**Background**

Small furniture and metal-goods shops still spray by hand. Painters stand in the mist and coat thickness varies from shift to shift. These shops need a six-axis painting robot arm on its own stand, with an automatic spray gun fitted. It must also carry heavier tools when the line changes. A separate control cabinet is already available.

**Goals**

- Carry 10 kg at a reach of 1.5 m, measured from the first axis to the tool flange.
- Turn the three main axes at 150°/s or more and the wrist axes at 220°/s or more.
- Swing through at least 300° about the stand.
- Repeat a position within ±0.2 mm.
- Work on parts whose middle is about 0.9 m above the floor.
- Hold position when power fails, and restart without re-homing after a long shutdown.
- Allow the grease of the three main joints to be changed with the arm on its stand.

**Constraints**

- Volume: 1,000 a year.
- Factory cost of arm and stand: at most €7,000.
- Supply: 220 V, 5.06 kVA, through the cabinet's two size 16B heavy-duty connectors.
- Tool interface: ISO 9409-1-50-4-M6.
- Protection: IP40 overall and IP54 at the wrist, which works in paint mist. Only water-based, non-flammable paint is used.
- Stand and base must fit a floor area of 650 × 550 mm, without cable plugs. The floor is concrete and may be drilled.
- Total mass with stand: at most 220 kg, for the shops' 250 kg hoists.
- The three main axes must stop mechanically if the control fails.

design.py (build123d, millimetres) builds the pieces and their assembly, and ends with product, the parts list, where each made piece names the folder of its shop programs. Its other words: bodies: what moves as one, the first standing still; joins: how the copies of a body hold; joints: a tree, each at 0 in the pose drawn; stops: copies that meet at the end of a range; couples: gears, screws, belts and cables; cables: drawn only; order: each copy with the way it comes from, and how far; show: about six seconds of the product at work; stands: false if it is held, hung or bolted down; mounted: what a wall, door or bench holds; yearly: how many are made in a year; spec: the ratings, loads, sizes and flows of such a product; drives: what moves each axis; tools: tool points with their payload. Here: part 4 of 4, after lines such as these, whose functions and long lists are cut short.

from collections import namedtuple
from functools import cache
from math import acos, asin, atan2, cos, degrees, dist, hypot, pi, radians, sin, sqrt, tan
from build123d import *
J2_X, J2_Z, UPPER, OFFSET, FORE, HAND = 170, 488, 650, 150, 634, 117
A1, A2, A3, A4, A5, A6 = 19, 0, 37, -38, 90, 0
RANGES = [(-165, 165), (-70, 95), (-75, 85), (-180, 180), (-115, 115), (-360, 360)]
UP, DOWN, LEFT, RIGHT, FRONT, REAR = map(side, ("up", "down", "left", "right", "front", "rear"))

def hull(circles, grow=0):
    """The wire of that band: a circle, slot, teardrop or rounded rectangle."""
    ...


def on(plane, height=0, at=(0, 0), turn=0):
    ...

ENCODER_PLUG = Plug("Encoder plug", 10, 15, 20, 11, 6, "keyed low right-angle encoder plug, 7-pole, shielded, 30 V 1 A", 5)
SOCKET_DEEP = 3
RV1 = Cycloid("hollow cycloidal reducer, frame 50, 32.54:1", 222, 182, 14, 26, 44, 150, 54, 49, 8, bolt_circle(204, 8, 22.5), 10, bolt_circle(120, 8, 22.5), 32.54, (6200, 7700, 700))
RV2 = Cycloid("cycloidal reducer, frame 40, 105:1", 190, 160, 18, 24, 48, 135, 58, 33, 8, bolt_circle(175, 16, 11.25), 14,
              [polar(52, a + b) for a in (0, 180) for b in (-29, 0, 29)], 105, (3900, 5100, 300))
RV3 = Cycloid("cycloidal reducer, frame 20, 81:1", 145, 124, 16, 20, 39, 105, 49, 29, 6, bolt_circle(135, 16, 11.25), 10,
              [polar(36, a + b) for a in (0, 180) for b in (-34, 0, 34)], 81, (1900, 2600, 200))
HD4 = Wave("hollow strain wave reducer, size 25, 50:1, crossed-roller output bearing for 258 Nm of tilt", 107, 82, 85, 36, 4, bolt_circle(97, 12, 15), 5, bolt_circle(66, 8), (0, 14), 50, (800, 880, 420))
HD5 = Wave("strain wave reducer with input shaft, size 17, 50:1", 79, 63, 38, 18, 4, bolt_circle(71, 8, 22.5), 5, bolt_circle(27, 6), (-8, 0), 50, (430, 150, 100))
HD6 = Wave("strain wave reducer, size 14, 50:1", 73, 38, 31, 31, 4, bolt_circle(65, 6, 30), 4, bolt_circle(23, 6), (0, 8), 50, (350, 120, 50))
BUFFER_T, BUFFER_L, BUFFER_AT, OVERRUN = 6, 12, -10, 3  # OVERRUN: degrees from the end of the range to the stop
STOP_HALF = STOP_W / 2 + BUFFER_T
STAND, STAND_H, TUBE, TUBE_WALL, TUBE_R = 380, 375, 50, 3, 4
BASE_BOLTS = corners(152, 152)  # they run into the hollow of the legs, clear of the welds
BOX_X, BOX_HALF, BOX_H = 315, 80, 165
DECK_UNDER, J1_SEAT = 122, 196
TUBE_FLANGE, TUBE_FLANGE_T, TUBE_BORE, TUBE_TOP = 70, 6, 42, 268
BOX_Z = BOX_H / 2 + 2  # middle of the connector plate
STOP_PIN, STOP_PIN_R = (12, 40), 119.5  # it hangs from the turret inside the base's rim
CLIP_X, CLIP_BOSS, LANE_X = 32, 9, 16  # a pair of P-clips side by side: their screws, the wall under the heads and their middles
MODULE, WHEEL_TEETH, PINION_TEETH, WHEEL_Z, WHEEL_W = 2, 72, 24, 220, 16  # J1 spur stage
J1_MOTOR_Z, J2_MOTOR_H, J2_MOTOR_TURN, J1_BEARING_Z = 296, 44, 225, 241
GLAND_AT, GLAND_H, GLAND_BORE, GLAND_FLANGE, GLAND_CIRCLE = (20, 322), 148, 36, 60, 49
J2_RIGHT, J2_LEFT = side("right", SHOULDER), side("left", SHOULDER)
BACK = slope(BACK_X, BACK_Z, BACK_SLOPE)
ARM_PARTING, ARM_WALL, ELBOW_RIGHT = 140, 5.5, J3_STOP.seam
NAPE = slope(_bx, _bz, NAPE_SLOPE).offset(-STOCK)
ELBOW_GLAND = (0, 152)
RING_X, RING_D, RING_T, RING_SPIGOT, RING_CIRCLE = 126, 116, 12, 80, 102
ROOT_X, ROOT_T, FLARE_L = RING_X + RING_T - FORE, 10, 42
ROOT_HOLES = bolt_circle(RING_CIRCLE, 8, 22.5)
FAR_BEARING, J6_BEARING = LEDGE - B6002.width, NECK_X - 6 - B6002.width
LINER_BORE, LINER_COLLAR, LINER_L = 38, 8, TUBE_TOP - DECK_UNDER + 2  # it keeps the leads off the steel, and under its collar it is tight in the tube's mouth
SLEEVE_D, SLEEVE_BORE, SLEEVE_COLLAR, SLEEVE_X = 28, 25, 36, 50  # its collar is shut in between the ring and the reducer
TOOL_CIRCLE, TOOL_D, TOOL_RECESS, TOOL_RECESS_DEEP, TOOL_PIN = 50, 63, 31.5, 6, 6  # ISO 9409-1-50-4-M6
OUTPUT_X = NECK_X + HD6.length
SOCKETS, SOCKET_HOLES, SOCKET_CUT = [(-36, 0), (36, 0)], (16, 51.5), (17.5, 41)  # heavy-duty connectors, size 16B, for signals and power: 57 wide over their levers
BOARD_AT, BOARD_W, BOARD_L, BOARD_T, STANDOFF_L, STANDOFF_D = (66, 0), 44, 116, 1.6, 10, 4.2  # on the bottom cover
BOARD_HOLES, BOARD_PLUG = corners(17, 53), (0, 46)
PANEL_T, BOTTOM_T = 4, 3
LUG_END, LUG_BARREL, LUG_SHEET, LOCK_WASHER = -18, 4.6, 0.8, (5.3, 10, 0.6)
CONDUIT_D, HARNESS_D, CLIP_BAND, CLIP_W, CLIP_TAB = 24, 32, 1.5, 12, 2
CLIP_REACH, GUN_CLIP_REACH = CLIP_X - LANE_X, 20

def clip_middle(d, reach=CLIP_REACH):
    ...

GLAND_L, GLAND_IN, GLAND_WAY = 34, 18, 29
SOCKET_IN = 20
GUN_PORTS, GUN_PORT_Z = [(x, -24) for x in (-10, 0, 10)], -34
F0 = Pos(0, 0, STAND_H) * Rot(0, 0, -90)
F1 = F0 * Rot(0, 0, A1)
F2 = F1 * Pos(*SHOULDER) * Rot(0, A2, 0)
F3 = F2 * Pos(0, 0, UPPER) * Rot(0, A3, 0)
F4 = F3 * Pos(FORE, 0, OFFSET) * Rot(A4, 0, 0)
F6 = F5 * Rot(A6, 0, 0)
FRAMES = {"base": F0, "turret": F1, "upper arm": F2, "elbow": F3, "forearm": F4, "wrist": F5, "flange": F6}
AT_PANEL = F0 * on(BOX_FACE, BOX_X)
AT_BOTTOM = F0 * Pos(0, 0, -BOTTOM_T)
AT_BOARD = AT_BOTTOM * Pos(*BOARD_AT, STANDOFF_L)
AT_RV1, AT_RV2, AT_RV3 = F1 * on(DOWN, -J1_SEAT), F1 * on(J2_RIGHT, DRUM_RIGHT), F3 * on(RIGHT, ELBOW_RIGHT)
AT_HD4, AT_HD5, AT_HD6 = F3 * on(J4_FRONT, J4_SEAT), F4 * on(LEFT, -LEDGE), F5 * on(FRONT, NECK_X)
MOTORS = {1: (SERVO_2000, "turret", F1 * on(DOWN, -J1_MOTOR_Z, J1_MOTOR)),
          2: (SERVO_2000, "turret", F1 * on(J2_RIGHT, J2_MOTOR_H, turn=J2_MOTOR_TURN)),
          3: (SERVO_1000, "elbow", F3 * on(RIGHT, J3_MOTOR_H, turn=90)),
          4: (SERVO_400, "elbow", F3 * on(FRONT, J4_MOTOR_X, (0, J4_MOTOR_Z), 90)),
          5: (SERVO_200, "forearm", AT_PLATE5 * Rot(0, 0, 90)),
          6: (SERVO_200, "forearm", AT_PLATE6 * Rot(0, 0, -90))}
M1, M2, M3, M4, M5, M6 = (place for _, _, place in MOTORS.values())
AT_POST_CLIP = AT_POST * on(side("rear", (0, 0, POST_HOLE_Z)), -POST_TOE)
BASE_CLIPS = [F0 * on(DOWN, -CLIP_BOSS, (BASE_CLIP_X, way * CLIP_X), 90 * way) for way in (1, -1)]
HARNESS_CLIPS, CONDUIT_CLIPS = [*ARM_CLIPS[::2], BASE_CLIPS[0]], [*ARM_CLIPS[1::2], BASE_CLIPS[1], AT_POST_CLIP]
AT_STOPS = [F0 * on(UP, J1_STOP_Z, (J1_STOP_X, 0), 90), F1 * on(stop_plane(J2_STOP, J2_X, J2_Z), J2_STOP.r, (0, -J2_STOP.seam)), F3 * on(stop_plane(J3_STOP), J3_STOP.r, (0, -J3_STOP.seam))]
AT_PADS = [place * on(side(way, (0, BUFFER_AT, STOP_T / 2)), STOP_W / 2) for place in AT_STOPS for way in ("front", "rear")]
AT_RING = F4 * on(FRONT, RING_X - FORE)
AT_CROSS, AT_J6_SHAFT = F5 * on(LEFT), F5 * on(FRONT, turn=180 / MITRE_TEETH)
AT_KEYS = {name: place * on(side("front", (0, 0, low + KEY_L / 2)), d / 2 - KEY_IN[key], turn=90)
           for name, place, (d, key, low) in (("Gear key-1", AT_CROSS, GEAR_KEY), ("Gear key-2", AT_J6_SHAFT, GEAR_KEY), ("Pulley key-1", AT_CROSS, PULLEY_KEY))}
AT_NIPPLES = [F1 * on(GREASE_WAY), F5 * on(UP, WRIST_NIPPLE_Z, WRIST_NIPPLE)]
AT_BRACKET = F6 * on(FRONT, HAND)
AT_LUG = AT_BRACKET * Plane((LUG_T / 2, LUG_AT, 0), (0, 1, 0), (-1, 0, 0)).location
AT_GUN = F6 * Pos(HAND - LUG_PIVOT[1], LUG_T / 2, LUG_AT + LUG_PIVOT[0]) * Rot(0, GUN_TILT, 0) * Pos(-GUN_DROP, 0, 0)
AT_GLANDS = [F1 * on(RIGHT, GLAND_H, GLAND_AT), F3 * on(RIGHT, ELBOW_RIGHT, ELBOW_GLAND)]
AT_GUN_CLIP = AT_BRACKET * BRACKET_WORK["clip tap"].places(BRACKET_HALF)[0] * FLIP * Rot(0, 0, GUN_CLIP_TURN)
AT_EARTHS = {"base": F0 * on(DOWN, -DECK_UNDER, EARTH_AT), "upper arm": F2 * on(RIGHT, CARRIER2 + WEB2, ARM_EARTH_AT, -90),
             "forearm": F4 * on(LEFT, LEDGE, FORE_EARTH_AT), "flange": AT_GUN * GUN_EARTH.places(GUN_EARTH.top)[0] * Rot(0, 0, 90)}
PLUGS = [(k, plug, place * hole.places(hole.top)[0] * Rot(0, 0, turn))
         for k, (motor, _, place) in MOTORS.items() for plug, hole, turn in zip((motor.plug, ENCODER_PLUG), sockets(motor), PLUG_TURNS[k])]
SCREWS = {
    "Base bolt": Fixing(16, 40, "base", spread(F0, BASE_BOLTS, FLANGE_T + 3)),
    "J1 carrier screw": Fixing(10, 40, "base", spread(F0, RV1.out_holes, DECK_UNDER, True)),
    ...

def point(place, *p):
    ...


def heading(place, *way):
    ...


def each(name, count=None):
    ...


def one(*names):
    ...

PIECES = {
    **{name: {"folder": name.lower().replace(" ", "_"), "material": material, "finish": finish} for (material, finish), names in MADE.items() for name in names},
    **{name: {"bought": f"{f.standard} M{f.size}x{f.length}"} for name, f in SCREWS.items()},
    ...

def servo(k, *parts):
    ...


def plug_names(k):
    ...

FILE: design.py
def stop_names(k):
    return [("Stop block-1", "J2 stop block-1", "Stop block-2")[k - 1], f"Stop pad-{2 * k - 1}", f"Stop pad-{2 * k}"]


def earth_names(link):
    return [f"Earth {part}-{list(AT_EARTHS).index(link) + 1}" for part in ("lug", "washer")]


def fixed(*axes):
    return [name for k in axes for name in servo(k, "stator", "brake", "encoder") + plug_names(k)]


BODIES = {
    "base": one("Top plate", "Base", "J1 carrier", "Cable tube", "Tube liner", "Tube seal", "Drain seal", "Harness clip-3", "Conduit clip-3") + stop_names(1) + earth_names("base"),
    "turret": one("Turret", "Turret hood", "Shoulder cap", "Grease nipple", "Harness gland", "Harness post", "Conduit clip-4", "Stop pin", "J1 case", "J1 case seal", "J1 lip seal",
                  "Centre bearing outer", "J2 case", "J2 case seal") + each("Main motor seal", 2) + stop_names(2) + fixed(1, 2),
    "upper arm": one("Upper arm", "J2 carrier", "J3 carrier") + each("Hub seal", 2) + each("J2 carrier washer", 6) + each("J3 carrier washer", 6) + each("Plug washer", 2)
    + each("Conduit clip", 2) + each("Harness clip", 2) + earth_names("upper arm"),
    "elbow": one("Elbow", "Elbow hood", "Elbow cap", "Harness gland-2", "J3 case", "J3 case seal", "J3 motor seal", "J4 motor plate", "J4 belt", "J4 circular spline", "J4 lip seal") + stop_names(3) + fixed(3, 4),
    "forearm": one("Forearm", "J4 flexspline", "J4 ring", "Forearm dowel", "Cable sleeve", "J5 circular spline", "Trunnion bearing outer", "J5 belt", "J6 belt")
    + each("Cover gasket", 2) + each("Wrist cover", 2) + each("Wrist motor plate", 2) + earth_names("forearm") + fixed(5, 6),
    "wrist": one("Wrist body", "Grease nipple-2", "J5 flexspline", "Trunnion", "Trunnion bearing inner", "Bearing cap", "J6 circular spline", "J6 case seal") + each("Shaft bearing outer", 4),
    "flange": one("Tool flange", "Flange seal", "J6 flexspline", "Tool dowel", "Gun bracket", "Gun lug", "Gun clip", "Spray gun") + earth_names("flange"),
    "J1 centre gear": one("J1 centre gear", "J1 wheel", "Centre bearing inner"),
    "J1 rotor": servo(1, "rotor") + one("J1 pinion", "End washer"),
    "J2 rotor": servo(2, "rotor") + one("J2 input gear"),
    "J3 rotor": servo(3, "rotor") + one("J3 input gear"),
    "J4 input": one("J4 wave generator", "Hollow pulley"),
    "J4 rotor": servo(4, "rotor") + one("Motor pulley"),
    "J5 input": one("J5 wave generator", "Wrist pulley"),
    "J5 rotor": servo(5, "rotor") + one("Small pulley"),
    "J6 shaft": one("J6 shaft", "J6 wave generator", "Mitre gear-2", "Gear key-2", "Shaft bearing inner-3", "Shaft bearing inner-4"),
    "cross shaft": one("Cross shaft", "Mitre gear", "Gear key", "Wrist pulley-2", "Pulley key", "Shaft bearing inner", "Shaft bearing inner-2"),
    "J6 rotor": servo(6, "rotor") + one("Motor pulley-2"),
}
for name, fixing in SCREWS.items():
    BODIES[fixing.body] += each(name)


def hinge(name, parent, child, place, way=(0, 0, 1), span=None, at=(0, 0, 0)):
    return {"name": name, "type": "hinge", "on": parent, "moves": child, "at": point(place, *at), "axis": heading(place, *way), **({"range": span} if span else {})}


LINKS, POSE = list(FRAMES), (A1, A2, A3, A4, A5, A6)
AXES = [((0, 0, 1), (0, 0, J1_SEAT)), ((0, 1, 0), (0, 0, 0)), ((0, 1, 0), (0, 0, 0)), ((1, 0, 0), (RING_X - FORE, 0, 0)), ((0, 1, 0), (0, 0, 0)), ((1, 0, 0), (OUTPUT_X, 0, 0))]
JOINTS = [
    *[hinge(f"J{k + 1}", LINKS[k], LINKS[k + 1], FRAMES[LINKS[k + 1]], way, [end - POSE[k] for end in RANGES[k]], at) for k, (way, at) in enumerate(AXES)],
    hinge("J1 centre gear", "turret", "J1 centre gear", F1, at=(0, 0, J1_BEARING_Z)),
    hinge("J4 input", "elbow", "J4 input", AT_HD4),
    hinge("J5 input", "forearm", "J5 input", AT_HD5),
    hinge("J6 shaft", "wrist", "J6 shaft", AT_J6_SHAFT, at=(0, 0, J6_BEARING)),
    hinge("cross shaft", "wrist", "cross shaft", AT_CROSS, at=(0, 0, FAR_BEARING)),
    *[hinge(f"J{k} rotor", body, f"J{k} rotor", place) for k, (_, body, place) in MOTORS.items()],
]
JOINTS[5]["after"] = {"J5": -A5}  # with the gun on, J6 turns right round only while the wrist is near straight; the controller keeps the gun off the forearm
J1_STOP_ANGLE = 180 - degrees(asin((STOP_HALF + STOP_PIN[0] / 2) / STOP_PIN_R))
STOPS = [{"joint": f"J{k}", "at": round(angle - POSE[k - 1], 1), "between": [other, f"Stop pad-{pad}"]}
         for k, other, pads, angles in ((1, "Stop pin-1", (2, 1), (-J1_STOP_ANGLE, J1_STOP_ANGLE)),
                                        (2, "Upper arm-1", (3, 4), (RANGES[1][0] - OVERRUN, RANGES[1][1] + OVERRUN)),
                                        (3, "Upper arm-1", (6, 5), (RANGES[2][0] - OVERRUN, RANGES[2][1] + OVERRUN))) for pad, angle in zip(pads, angles)]
COUPLES = [
    {"follows": "J1 centre gear", "drive": "J1", "ratio": -RV1.ratio, "between": one("J1 centre gear", "J1 carrier"), "unit": True},
    {"follows": "J1 rotor", "drive": "J1 centre gear", "ratio": WHEEL_TEETH / PINION_TEETH, "between": one("J1 pinion", "J1 wheel")},
    {"follows": "J2 rotor", "drive": "J2", "ratio": -RV2.ratio, "between": one("J2 input gear", "J2 carrier"), "unit": True},
    {"follows": "J3 rotor", "drive": "J3", "ratio": RV3.ratio, "between": one("J3 input gear", "J3 carrier"), "unit": True},
    {"follows": "J4 input", "drive": "J4", "ratio": -HD4.ratio, "between": one("J4 wave generator", "J4 flexspline"), "unit": True},
    {"follows": "J4 rotor", "drive": "J4 input", "between": one("Motor pulley", "Hollow pulley"), "belt": "J4 belt-1"},
    {"follows": "J5 input", "drive": "J5", "ratio": -HD5.ratio, "between": one("J5 wave generator", "J5 flexspline"), "unit": True},
    {"follows": "J5 rotor", "drive": "J5 input", "between": one("Small pulley", "Wrist pulley"), "belt": "J5 belt-1"},
    {"follows": "J6 shaft", "drive": "J6", "ratio": -HD6.ratio, "between": one("J6 wave generator", "J6 flexspline"), "unit": True},
    {"follows": "cross shaft", "drive": "J6 shaft", "ratio": -1, "between": one("Mitre gear", "Mitre gear-2")},
    # the J6 rotor also turns once for each turn of J5, which the controller takes out; here it follows the cross shaft alone
    {"follows": "J6 rotor", "drive": "cross shaft", "between": one("Motor pulley-2", "Wrist pulley-2"), "belt": "J6 belt-1"},
]
# Rated and peak torque are the reducers', which are under what motor and ratio give. The motors run at 2,800 to 3,100 rpm for these speeds.
RATINGS = [(490, 1225, 190), (412, 1029, 173), (167, 412, 223), (51, 127, 250), (21, 44, 270), (7, 23, 336)]
DRIVES = [{"joint": f"J{k}", "by": servo(k, "stator", "rotor"), "rated": rated, "peak": peak, "speed": speed, "brake": True, **({"with": "J5"} if k == 6 else {})}
          for k, (rated, peak, speed) in enumerate(RATINGS, 1)]

JOINS = [
    *[[f"Leg-{k}", other, "weld"] for k in range(1, 5) for other in (f"Foot-{k}", "Top plate-1")],  # MIG fillets
    *[[f"{rail}-{k}", f"Leg-{leg}", "weld"] for rail in ("Top rail", "Low rail") for k in range(1, 5) for leg in (k, (k - 2) % 4 + 1)],
    *[[name, "Top plate-1", "weld"] for name in each("Top rail", 4)],  # a 4 mm fillet along the inner side and a 2 mm one along the outer
    *[[pad, stop_names(k)[0], "glue"] for k in (1, 2, 3) for pad in stop_names(k)[1:]],
    *[[name, "Bottom cover-1", "press"] for name in each("Standoff", 4)],
    *[[*one(a, b), "press"] for a, b in (("Centre bearing outer", "Turret"), ("Centre bearing inner", "J1 centre gear"), ("J1 lip seal", "Turret"), ("J4 lip seal", "Elbow"),
                                        ("Cable sleeve", "J4 ring"), ("Trunnion bearing inner", "Trunnion"), ("Trunnion bearing outer", "Forearm"), ("Tool dowel", "Gun bracket"),
                                        ("Forearm dowel", "J4 ring"), ("Base dowel", "Top plate"), ("Diamond pin", "Top plate"), ("Stop pin", "Turret"), ("Tube liner", "Cable tube"))],
    *[[f"Shaft bearing inner-{k}", "Cross shaft-1" if k < 3 else "J6 shaft-1", "press"] for k in range(1, 5)],
    *[[f"Shaft bearing outer-{k}", "Trunnion-1" if k < 3 else "Wrist body-1", "press"] for k in range(1, 5)],
]


def cable(d, finish, *stations):
    """A cable through stations (link, point, heading), each in its link's frame."""
    return {"d": d, "finish": finish, "through": [[link, point(FRAMES[link], *p), heading(FRAMES[link], *way)] for link, p, way in stations]}


def station(link, place, at=(0, 0, 0), way=(0, 0, 1)):
    """A station of the link, given in the frame of one of its pieces."""
    place = FRAMES[link].inverse() * place
    return link, point(place, *at), heading(place, *way)


def at_plug(axis, which):
    """The station at a motor's power (0) or encoder (1) plug."""
    _, plug, place = [p for p in PLUGS if p[0] == axis][which]
    return station(MOTORS[axis][1], place, (plug.length - plug.w / 2, 0, plug.h / 2), (-1, 0, 0))


def lead(axis, which, *stations):
    return cable((MOTORS[axis][0].plug, ENCODER_PLUG)[which].lead, (POWER, SIGNAL)[which], *stations, at_plug(axis, which))


def earth_lead(link, *stations):
    return cable(EARTH_D, EARTH, *stations, station(link, AT_EARTHS[link], (LUG_END, 0, LUG_BARREL / 2), (1, 0, -0.35)))


AHEAD, ACROSS, RISING, FALLING, OUTWARD = (1, 0, 0), (0, 1, 0), (0, 0, 1), (0, 0, -1), (0, -1, 0)
SOCKET_BACK = SOCKET_IN - PANEL_T - BOX_X
POWER, SIGNAL, EARTH, CONDUIT, HOSE = "orange rubber", "green rubber", "#a4c420 rubber", "black rubber", "#d8d6c8 plastic"
POWER_TRUNK, SIGNAL_TRUNK, EARTH_D, TIE_D = 16, 12, 3.6, 3.6


def in_clip(link, place, d, way, lane=(0, 0), reach=CLIP_REACH, run=CLIP_W / 2):
    """The stations before and behind a clip; lane: from its middle, toward its screw and its tab."""
    x, _, z = clip_middle(d, reach)
    return [station(link, place, (x + lane[0], end * way * run, z + lane[1]), (0, way, 0)) for end in (-1, 1)]


def riser(which, pin, lane, tube, rise):
    """From the power (0) or signal (1) connector through its clip, and up a lane of the J1 tube."""
    return [("base", (SOCKET_BACK, SOCKETS[which][0] + pin[0], BOX_Z + pin[1]), AHEAD), *in_clip("base", BASE_CLIPS[which], (HARNESS_D, CONDUIT_D)[which], 2 * which - 1, lane),
            ("base", (tube[0] - rise, tube[1], TUBE_TOP - LINER_L - rise), AHEAD), ("base", (*tube, TUBE_TOP - LINER_L), RISING), ("turret", (*tube, TUBE_TOP), RISING)]


def at_post(*lane):
    return in_clip("turret", AT_POST_CLIP, CONDUIT_D, -1, lane)


def through_turret_gland(x, *bend):
    return [("turret", bend, (0.27, -0.68, 0.68)), *[("turret", (GLAND_AT[0] + x, y, GLAND_AT[1]), OUTWARD) for y in (-76, -GLAND_H - GLAND_L)]]


def through_elbow_gland(x, z):
    return [("elbow", (ELBOW_GLAND[0] + x, y - ELBOW_RIGHT, ELBOW_GLAND[1] + z), ACROSS) for y in (-GLAND_L, GLAND_IN + 2)]


def up_the_arm(x, d, clips):
    """A lane from the lower scoop through both clips to the upper one."""
    return [("upper arm", (x, -228, 10), (0, 0.4, 0.92)), *[at for place in clips[:2] for at in in_clip("upper arm", place, d, 1 if x > 0 else -1, run=CLIP_W)], ("upper arm", (x, -201, 580), (0, -0.38, 0.92))]


def into_forearm(gland, y, z):
    """From the elbow's gland through a lane of the J4 sleeve."""
    return [*through_elbow_gland(*gland), ("elbow", (SLEEVE_X - 4, y, OFFSET + z), AHEAD), ("forearm", (ROOT_X + 10, y, z), AHEAD), ("forearm", (-360, y, z), AHEAD)]


def from_conduit(across, up):
    """The station of a hose or wire at the paint conduit's end."""
    x, _, z = clip_middle(CONDUIT_D, GUN_CLIP_REACH)
    return station("flange", AT_GUN_CLIP, (x + across, -CONDUIT_END, z + up), OUTWARD)


def tie(link, way, *rounds):
    """A white tie round conduits (point, diameter) that run that way."""
    across = Plane(rounds[0][0], z_dir=way)
    band = hull([(*tuple(across.to_local_coords(Vector(at)))[:2], d / 2) for at, d in rounds], TIE_D / 2)
    return cable(TIE_D, "white plastic", *[(link, point(across.location, *band.position_at(t)), heading(across.location, *band.tangent_at(t))) for t in [k / 8.05 for k in range(9)]])


CONDUIT_END = 42  # beyond the gun's clip
AT_TIES = [("turret", (56, -262, 374), (80, -266, 358), (0.55, -0.22, 0.8)), ("elbow", (-10, -200, 132), (17, -207, 128), (0.3, 0.78, 0.55))]  # harness and paint conduit, tied side by side at each gland
HARNESS = [("turret", (GLAND_AT[0], -GLAND_H - GLAND_L, GLAND_AT[1]), OUTWARD), (*AT_TIES[0][:2], AT_TIES[0][3]), *up_the_arm(-LANE_X, HARNESS_D, HARNESS_CLIPS),
           ("upper arm", (10, -250, 690), (0.45, -0.12, 0.88)), (*AT_TIES[1][:2], AT_TIES[1][3]), ("elbow", (ELBOW_GLAND[0], -ELBOW_RIGHT - GLAND_L, ELBOW_GLAND[1]), ACROSS)]
# The paint conduit's first metres lie loose on the floor, which gives J1 its slack.
PAINT_CONDUIT = [("base", (-520, -330, CONDUIT_D / 2 - STAND_H), AHEAD), ("base", (-210, -320, -230), (0.6, 0.1, 0.8)), ("turret", (-40, -280, 100), (0.45, 0.15, 0.88)), (AT_TIES[0][0], *AT_TIES[0][2:]),
                 *up_the_arm(LANE_X, CONDUIT_D, CONDUIT_CLIPS), ("upper arm", (40, -250, 676), (0.45, -0.15, 0.88)), (AT_TIES[1][0], *AT_TIES[1][2:]), ("elbow", (166, -165, 202), (1, 0.05, 0)),
                 ("elbow", (294, -165, 85), (0.15, -0.3, -1)), ("elbow", (345, -250, -100), (0.6, -0.1, -0.8)), ("flange", (382, 0, -50), (-0.62, -0.5, 0.6)),
                 ("flange", (176, -48, 0), (-0.9, -0.05, 0.43)), *in_clip("flange", AT_GUN_CLIP, CONDUIT_D, -1, reach=GUN_CLIP_REACH), from_conduit(0, 0)]

# Rails, all from the cabinet through the two base connectors; its two-channel stop button cuts the six drives and drops the brakes.
# The cabinet has the 25 A breaker, a 5 A fuse for the brakes, and drives that limit each motor's current and heat.
#   220 V three-phase from one drive an axis: J1, J2 10 A (30 A peak) on 4 x 1.5 mm2; J3 5 A (15 A) on 4 x 0.75; J4 2.8 A (8.4 A), J5, J6 1.6 A (4.8 A) on 4 x 0.5.
#   24 V, 4 A for the brakes, one relay output an axis, on a pair in each power lead.
#   5 V, 1.5 A for the encoders, each on its drive's RS-485 input; 3.6 V from the battery board keeps their turn counts.
#   Earth: 2.5 mm2 to a screw of its own on bare metal in the base, the upper arm, the forearm and the gun. The fourth core of each power lead earths its motor,
#   and those of J1, J2 and J3 the turret and the elbow, on whose bare faces they are bolted.
#   The gun's air valves stand in the cabinet; paint, atomising air, trigger air and the gun's earth wire reach it through the paint conduit.
#   J1 and J2 have leads of their own. J3 to J6 and the earth share a 25-core power trunk and a 12-pair signal trunk, which run unbroken through both glands
#   and part into the motors' leads at the elbow's. Between the glands only their sleeve is drawn
#   All are torsion cables for 360 degrees a metre: J1 twists them by 165 over the 0.5 m from the base's clips to the post's clip or the gland, and J4 by 180 over 0.55 m.
CABLES = [
    lead(1, 0, *riser(0, (4, -10), (-2, -9.5), (-11, 6), 62), *at_post(-2, 6.5)),
    lead(1, 1, *riser(1, (5, -30), (6.5, 2.5), (7, 3.5), 98), *at_post(-6.5, -3.5), ("turret", (-10, -34, 430), (-0.5, -0.2, 0.85))),
    lead(2, 0, *riser(0, (9, -22), (-9, -1), (-1.5, 10.5), 72), *at_post(6, -1), ("turret", (53, 15, 422), (0.92, 0, 0.39))),
    lead(2, 1, *riser(1, (-2, -22), (3, -5.5), (9, 11), 92), *at_post(-0.5, -8), ("turret", (48, 32, 429), (0.19, 0.41, 0.89))),
    cable(POWER_TRUNK, POWER, *riser(0, (-3, -32), (5.5, 3), (-7, -7), 74), *through_turret_gland(-6.2, -1, -22, 305)),
    cable(SIGNAL_TRUNK, SIGNAL, *riser(1, (-7, -33), (-4, 1), (8, -8), 91), *through_turret_gland(8.1, 14.5, -24, 305)),
    cable(3, "red rubber", station("base", AT_BOARD, (*BOARD_PLUG, BOARD_T + 7)), ("base", (10, 70, 70), (-1, 0, 0)), ("base", (-120, 46, BOX_Z), (-1, 0, 0)), ("base", (SOCKET_BACK, SOCKETS[1][0], BOX_Z + 10), (-1, 0, 0))),
    earth_lead("base", ("base", (SOCKET_BACK, SOCKETS[0][0], BOX_Z + 30), AHEAD), ("base", (-160, -16, 108), AHEAD)),
    cable(3, EARTH, ("base", (SOCKET_BACK, SOCKETS[0][0] + 8, BOX_Z + 22), AHEAD), ("base", (SOCKET_BACK + 24, 0, BOX_Z + 22), ACROSS), ("base", (SOCKET_BACK, SOCKETS[1][0] - 8, BOX_Z + 22), (-1, 0, 0))),
    cable(HARNESS_D, CONDUIT, *HARNESS),
    earth_lead("upper arm", station("upper arm", HARNESS_CLIPS[0], (-CLIP_REACH, 0, EARTH_D / 2 - HARNESS_D - CLIP_BAND), ACROSS)),  # it leaves the sleeve at the lower clip
    lead(3, 0, *through_elbow_gland(-4.2, 4.2), ("elbow", (-28, 8, 138), (-0.5, 0.68, -0.54)), ("elbow", (-52, 45, 78), (0, 0.15, -1))),
    lead(3, 1, *through_elbow_gland(0, -10.3), ("elbow", (-8, 20, 122), (-0.25, 0.8, -0.55)), ("elbow", (-43, 65, 68), (0.12, 0.45, -0.89))),
    lead(4, 0, *through_elbow_gland(-4.2, -4.2)),
    lead(4, 1, *through_elbow_gland(-10.3, 0), ("elbow", (-38, -43, 142), (-0.84, 0.38, -0.4))),
    lead(5, 0, *into_forearm((4.2, 4.2), 5.5, -1), ("forearm", (-215, 12, 36), AHEAD), ("forearm", (-175, 12, 36), AHEAD)),
    lead(5, 1, *into_forearm((0, 10.3), 4, 6.5), ("forearm", (-215, 34, 35), AHEAD), ("forearm", (-175, 37, 35), AHEAD)),
    lead(6, 0, *into_forearm((4.2, -4.2), -3.5, -5)),
    lead(6, 1, *into_forearm((10.3, 0), -6.5, 3)),
    earth_lead("forearm", *into_forearm((0, 0), 3.5, -8), ("forearm", (-215, 0, -38), AHEAD), ("forearm", (-128, 12, -38), (0.9, 0.4, 0)), ("forearm", (-100, 47, -25), (0.35, 0.94, 0))),
    cable(CONDUIT_D, CONDUIT, *PAINT_CONDUIT),
    *[cable(6, HOSE, from_conduit(0.65 * x, 0), station("flange", AT_GUN, (x, y, GUN_PORT_Z))) for x, y in GUN_PORTS],
    earth_lead("flange", from_conduit(0, -7)),
    *[tie(link, way, (a, HARNESS_D), (b, CONDUIT_D)) for link, a, b, way in AT_TIES],
    *[tie(link, way, (at, CONDUIT_D)) for link, at, way in PAINT_CONDUIT[15:16]],
]


def put(names, place=None, travel=0, way=RISING):
    return {"put": one(*names), **({"from": heading(place, *way), "travel": travel} if place else {})}


def screw_in(*names, clear=0):
    return [put(each(name), SCREWS[name].places[0], SCREWS[name].length + 10 + clear) for name in names]


def put_along(name, *moves):
    """moves: (place, way, length), from the piece's seat outward."""
    return {"put": one(name), "path": [[round(v * length, 3) for v in heading(place, *way)] for place, way, length in moves]}


def from_the_side(name, place, points, lift, reach):
    return [put_along(copy, (place, RISING, lift), (place, (*at, 0), reach)) for copy, at in zip(each(name, len(points)), points)]


def laid_in(name, how="opened"):
    return {"put": one(name), "in_place": how}


def belt_on(k):
    return laid_in(f"J{k} belt", "wound")


def clip_in(name, seat, way):
    """An arm's clip comes in through the nearer scoop, which lies that way along the arm."""
    along = (0, 0, way)
    return put_along(name, (seat, FALLING, 9 if way < 0 else 6), (F2, along, 16), (seat, (-1, 0, 0), 10), (F2, along, 84), (F2, OUTWARD, 100))


def group(name, *steps):
    return {"group": name, "steps": list(steps)}


def bearing(name, k=1):
    return [f"{name} inner-{k}", f"{name} outer-{k}"]


def motor_group(k, *steps):
    return group(f"J{k} motor", put(servo(k)), *steps)


def plug_in(k, *moves):
    """A motor's two plugs; moves: their way on from the sockets."""
    place = MOTORS[k][2]
    return [put_along(name, (place, AHEAD, SOCKET_DEEP + 0.3 if moves else 90), *moves) for name in plug_names(k)]


def belt_motor(k, plate, pulley, *steps):
    place = MOTORS[k][2]
    return motor_group(k, put([plate], place, 40), *screw_in(f"J{k} motor screw", clear=120), put([pulley], place, 30), *screw_in(f"J{k} motor set screw", clear=40), *steps)


def stop_on(k):
    block, *pads = stop_names(k)
    return [group(f"J{k} stop", put([block]), *[put([pad], place, 20) for pad, place in zip(pads, AT_PADS[2 * k - 2:])]), put([f"@J{k} stop"], AT_STOPS[k - 1], 80), *screw_in(f"J{k} stop screw", clear=60)]


def earth_on(link, screw, clear):
    return [*[put([name], AT_EARTHS[link], clear + 10) for name in earth_names(link)], *screw_in(screw, clear=clear)]


def key_in(name):
    return put([name], AT_KEYS[name], 30)


def cycloid_steps(k, place, motor_seal):
    """A main reducer from the right, and its motor with the input gear from the left."""
    at = MOTORS[k][2]
    return [group(f"J{k} reducer", put([f"J{k} case", f"J{k} carrier"]), laid_in(f"J{k} case seal")), put([f"@J{k} reducer"], place, 100), *screw_in(f"J{k} case screw", clear=40),
            motor_group(k, laid_in(motor_seal), put([f"J{k} input gear"], at, 60), *screw_in(f"J{k} gear screw"), *plug_in(k)), put([f"@J{k} motor"], at, 300, FALLING),
            *screw_in(f"J{k} motor screw", clear=200), *screw_in(f"J{k} drain plug", clear=120), *stop_on(k)]


def wave(k):
    return [f"J{k} circular spline", f"J{k} flexspline", f"J{k} wave generator"]


def cover_on(name, place, fixing):
    return [put([name], place, 150), *screw_in(fixing, clear=120)]


STAND_STEPS = [put(each("Foot", 4)), put(each("Leg", 4), F0, 50), *[put(each(rail, 4)[k::2], F0, 260) for rail in ("Low rail", "Top rail") for k in (0, 1)], put(["Top plate"], F0, 30),
               put(["Base dowel", "Diamond pin"], F0, 30), put(each("Anchor", 4), F0, 400), put(each("Anchor washer", 4), F0, 400), put(each("Anchor nut", 4), F0, 400)]
TURRET_STEPS = [
    put(["Turret"]), put(["Stop pin"], F1, 50, FALLING), put(["J1 lip seal"], F1, 100, FALLING),
    # the bearing is pressed on by its inner ring while the centre gear stands on the anvil; its outer ring slides into the turret's seat warmed to 70 C
    group("centre gear", put(["J1 centre gear"]), put(["J1 wheel"], F1, 50), *screw_in("Wheel screw", clear=20), put(bearing("Centre bearing"), F1, 30)),
    group("J1 reducer", put(["J1 case", "J1 carrier"]), laid_in("J1 case seal"), put(["@centre gear"], F1, 60)),
    put(["@J1 reducer"], F1, 100, FALLING), *screw_in("J1 case screw", clear=30),
    motor_group(1, laid_in("Main motor seal"), put(["J1 pinion"], M1, 60), put(["End washer"], M1, 20), *screw_in("J1 gear screw")), put(["@J1 motor"], F1, 400), *screw_in("J1 motor screw", clear=300),
    *cycloid_steps(2, AT_RV2, "Main motor seal-2"), put(["Grease nipple"], AT_NIPPLES[0], 160)]
ELBOW_STEPS = [
    put(["Elbow"]), *cycloid_steps(3, AT_RV3, "J3 motor seal"),
    group("J4 reducer", put(wave(4)), put(["Hollow pulley"], AT_HD4, 30, FALLING), *screw_in("J4 input set screw", clear=30)), put(["@J4 reducer"], AT_HD4, 90), *screw_in("J4 case screw", clear=20),
    # the J4 belt is hung on the hollow pulley; the motor's pulley enters it with the plate high in its slots, and the motor is pressed down to tension it
    put(["J4 lip seal"], AT_HD4, 30), put_along("J4 belt", (M4, FALLING, 60), (F3, (-0.6, 0, 0.8), 300)), belt_motor(4, "J4 motor plate", "Motor pulley", *plug_in(4)),
    put_along("@J4 motor", (M4, FALLING, 30), (F3, (-0.6, 0, 0.8), 300)), *screw_in("J4 plate screw", clear=220),
    group("J4 ring", put(["J4 ring"]), put(["Cable sleeve"], AT_RING, 30, FALLING), put(["Forearm dowel"], AT_RING, 20)), put(["@J4 ring"], AT_RING, 100), *screw_in("Ring screw"),
    *screw_in("Pad screw")]
FOREARM_STEPS = [
    put(["Forearm"]), group("wrist body", put(["Wrist body"]), *screw_in("Wrist drain plug")), put(["@wrist body"], F4, 120, AHEAD), put(["Grease nipple-2"], AT_NIPPLES[1], 40),
    group("J5 reducer", put(wave(5)), put(["Wrist pulley"], AT_HD5, 30, FALLING), *screw_in("J5 input set screw", clear=30)), put(["@J5 reducer"], AT_HD5, 60, FALLING),
    *screw_in("J5 case screw", clear=20), *screw_in("J5 output screw", clear=100),
    group("J6 shaft", put(["J6 shaft"]), put(bearing("Shaft bearing", 3), AT_J6_SHAFT, 40, FALLING), put(bearing("Shaft bearing", 4), AT_J6_SHAFT, 40),
          key_in("Gear key-2"), put(["Mitre gear-2"], AT_J6_SHAFT, 30, FALLING), *screw_in("J6 gear set screw", clear=10)), put(["@J6 shaft"], AT_J6_SHAFT, 90),
    group("trunnion", put(["Trunnion"]),
          group("cross shaft", put(["Cross shaft"]), put(bearing("Shaft bearing", 1), AT_CROSS, 40, FALLING), put(bearing("Shaft bearing", 2), AT_CROSS, 50),
                key_in("Gear key-1"), key_in("Pulley key-1")), put(["@cross shaft"], AT_CROSS, 60),
          put(["Mitre gear"], AT_CROSS, 30, FALLING), *screw_in("Cross gear set screw", clear=30), put(bearing("Trunnion bearing"), AT_CROSS, 50)),
    put(["@trunnion"], AT_CROSS, 90), put(["Bearing cap"], AT_CROSS, 40), *screw_in("Trunnion screw", clear=20), put(["Wrist pulley-2"], AT_CROSS, 30), *screw_in("J6 input set screw", clear=8),
    put(["J6 case seal"], AT_HD6, 40), put(wave(6), AT_HD6, 40), *screw_in("J6 case screw", "Generator screw", clear=25),
    group("tool flange", put(["Tool flange"]), put(["Flange seal"], AT_HD6, 20, FALLING)), put(["@tool flange"], AT_HD6, 30), *screw_in("Flange screw", "Flange plug", clear=5),
    *earth_on("forearm", "Forearm earth screw", 30),
    belt_motor(6, "Wrist motor plate-2", "Motor pulley-2"), put(["@J6 motor"], M6, 150), *screw_in("J6 plate screw", clear=20), *plug_in(6, (F4, AHEAD, 14), (F4, OUTWARD, 120)), belt_on(6),
    belt_motor(5, "Wrist motor plate", "Small pulley"), put(["@J5 motor"], M5, 150), *screw_in("J5 plate screw", clear=20), *plug_in(5, (F4, ACROSS, 120)), belt_on(5),
    put(["Cover gasket"], M5, 30), *cover_on("Wrist cover", M5, "Right cover screw"), put(["Cover gasket-2"], M6, 30), *cover_on("Wrist cover-2", M6, "Left cover screw")]
PANEL_STEPS = [put(["Connector plate"]), put(each("Base connector", 2), AT_PANEL, 40), *screw_in("Socket screw", clear=20)]
BOTTOM_STEPS = [put(["Bottom cover"]), put(each("Standoff", 4), AT_BOTTOM, 20, FALLING), put(["Battery board"], AT_BOARD, 30), *screw_in("Board screw")]
FOOT_STEPS = [
    put(["Base"]), *[put_along(name, (F0, RISING, 20), (F0, (-1, 0, 0), 160)) for name in ("Harness clip-3", "Conduit clip-3")], *screw_in("Base clip screw"), *stop_on(1),
    put(["Cable tube"], F0, 80), put(["Tube seal", "Drain seal"], F0, 140), group("turret", *TURRET_STEPS), put(["@turret"], F0, 160), *screw_in("J1 carrier screw", "J1 drain plug", clear=130),
    *earth_on("base", "Earth screw", 130), put(["Tube liner"], F0, 500),
    group("post", put(["Harness post"]), put(["Conduit clip-4"], AT_POST_CLIP, 30, FALLING), *screw_in("Post clip screw")), put_along("@post", (F1, RISING, 150), (F1, (-0.2, 0, 1), 200)),
    *screw_in("Post screw", clear=250), *plug_in(1, (F1, AHEAD, 10), (F1, RISING, 200))]
ORDER = [
    *STAND_STEPS,
    group("foot of the arm", *FOOT_STEPS),
    put(["@foot of the arm"], F0, 50), *from_the_side("Base washer", F0, BASE_BOLTS, 10, 250), *from_the_side("Base bolt", F0, BASE_BOLTS, 50, 250),
    put(["Harness gland"], AT_GLANDS[0], 100), *screw_in("Turret gland screw", clear=60),
    group("upper arm", put(["Upper arm"]), put(each("Hub seal", 2), AT_RV2, 80, FALLING),
          *[clip_in(f"{name} clip-{k + 1}", seats[k], way) for k, way in enumerate((-1, 1)) for name, seats in (("Harness", HARNESS_CLIPS), ("Conduit", CONDUIT_CLIPS))],
          *screw_in("Clip screw", clear=30), *earth_on("upper arm", "Arm earth screw", 80)),
    put(["@upper arm"], AT_RV2, 150), put(each("J2 carrier washer", 6), AT_RV2, 100), *screw_in("J2 carrier screw", clear=70),
    group("elbow", *ELBOW_STEPS), put(["@elbow"], AT_RV3, 150, FALLING), put(each("J3 carrier washer", 6), AT_RV3, 110), *screw_in("J3 carrier screw", clear=90),
    put(each("Plug washer", 2), AT_RV2, 130), put(each("Grease plug"), AT_RV2, 130),
    group("forearm", *FOREARM_STEPS), put(["@forearm"], AT_RING, 40), *from_the_side("Forearm screw", AT_RING, ROOT_HOLES, 24, 300),
    put(["Harness gland-2"], AT_GLANDS[1], 180), *screw_in("Elbow gland screw", clear=140),
    group("panel", *PANEL_STEPS), put(["@panel"], AT_PANEL, 50), *screw_in("Panel screw", clear=20),
    group("bottom cover", *BOTTOM_STEPS), put_along("@bottom cover", (F0, FALLING, 120), (F0, AHEAD, 400)), *screw_in("Bottom cover screw", clear=30),
    *cover_on("Turret hood", F1 * on(BACK), "Turret hood screw"), *cover_on("Shoulder cap", F1 * on(J2_LEFT), "Shoulder cap screw"),
    *cover_on("Elbow hood", F3 * on(NAPE), "Elbow hood screw"), *cover_on("Elbow cap", F3 * on(LEFT), "Elbow cap screw"),
    group("gun", put(["Gun bracket"]), put(["Tool dowel"], AT_BRACKET, 20, FALLING), put(["Gun lug"], AT_BRACKET, 30, FALLING), *screw_in("Lug screw"), put(["Spray gun"], AT_LUG, 60, FALLING), *screw_in("Gun screw"),
          *earth_on("flange", "Gun earth screw", 20), put(["Gun clip"], AT_GUN_CLIP, 30, FALLING), *screw_in("Gun clip screw", clear=20)),
    put(["@gun"], AT_BRACKET, 40), *screw_in("Bracket screw"),
]

product = {
    "name": "Six-axis spraying robot arm, 10 kg, 1.5 m, on its stand",
    "yearly": 1000,
    "pieces": PIECES,
    "bodies": BODIES,
    "joins": JOINS,
    "joints": JOINTS,
    "stops": STOPS,
    "couples": COUPLES,
    "drives": DRIVES,
    "tools": [{"on": "Tool flange-1", "at": point(F6, HAND, 0, 0), "payload_kg": 10}],
    "cables": CABLES,
    "order": ORDER,
    "show": [
        {"move": {"J1": -45, "J2": 22, "J3": -22, "J4": 34, "J5": -15}, "seconds": 1.2},
        {"move": {"J1": 20, "J2": 22, "J3": -22, "J4": 10, "J5": -15, "J6": -30}, "seconds": 1.4},
        {"move": {"J1": 20, "J2": 42, "J3": -62, "J4": 34, "J5": 5, "J6": 0}, "seconds": 0.8},
        {"move": {"J1": -45, "J2": 42, "J3": -62, "J4": 58, "J5": 5, "J6": 30}, "seconds": 1.4},
        {"move": {"J1": -19, "J2": -20, "J3": 22, "J4": 34, "J5": -30, "J6": 0}, "seconds": 1.0},
        {"move": {"J1": 0, "J2": 0, "J3": 0, "J4": 0, "J5": 0, "J6": 0}, "seconds": 0.8},
    ],
    "stands": False,
    "mounted": each("Foot", 4) + each("Anchor", 4),
    "spec": {"grams": 182000, "volts": 220, "watts": 5060, "ip": 40, "mates": [["Tool flange-1", f"PCD {TOOL_CIRCLE}"]]},  # 150 kg of robot, 31 of stand, 1 of gun and bracket; the watts are the supply's 5.06 kVA
}
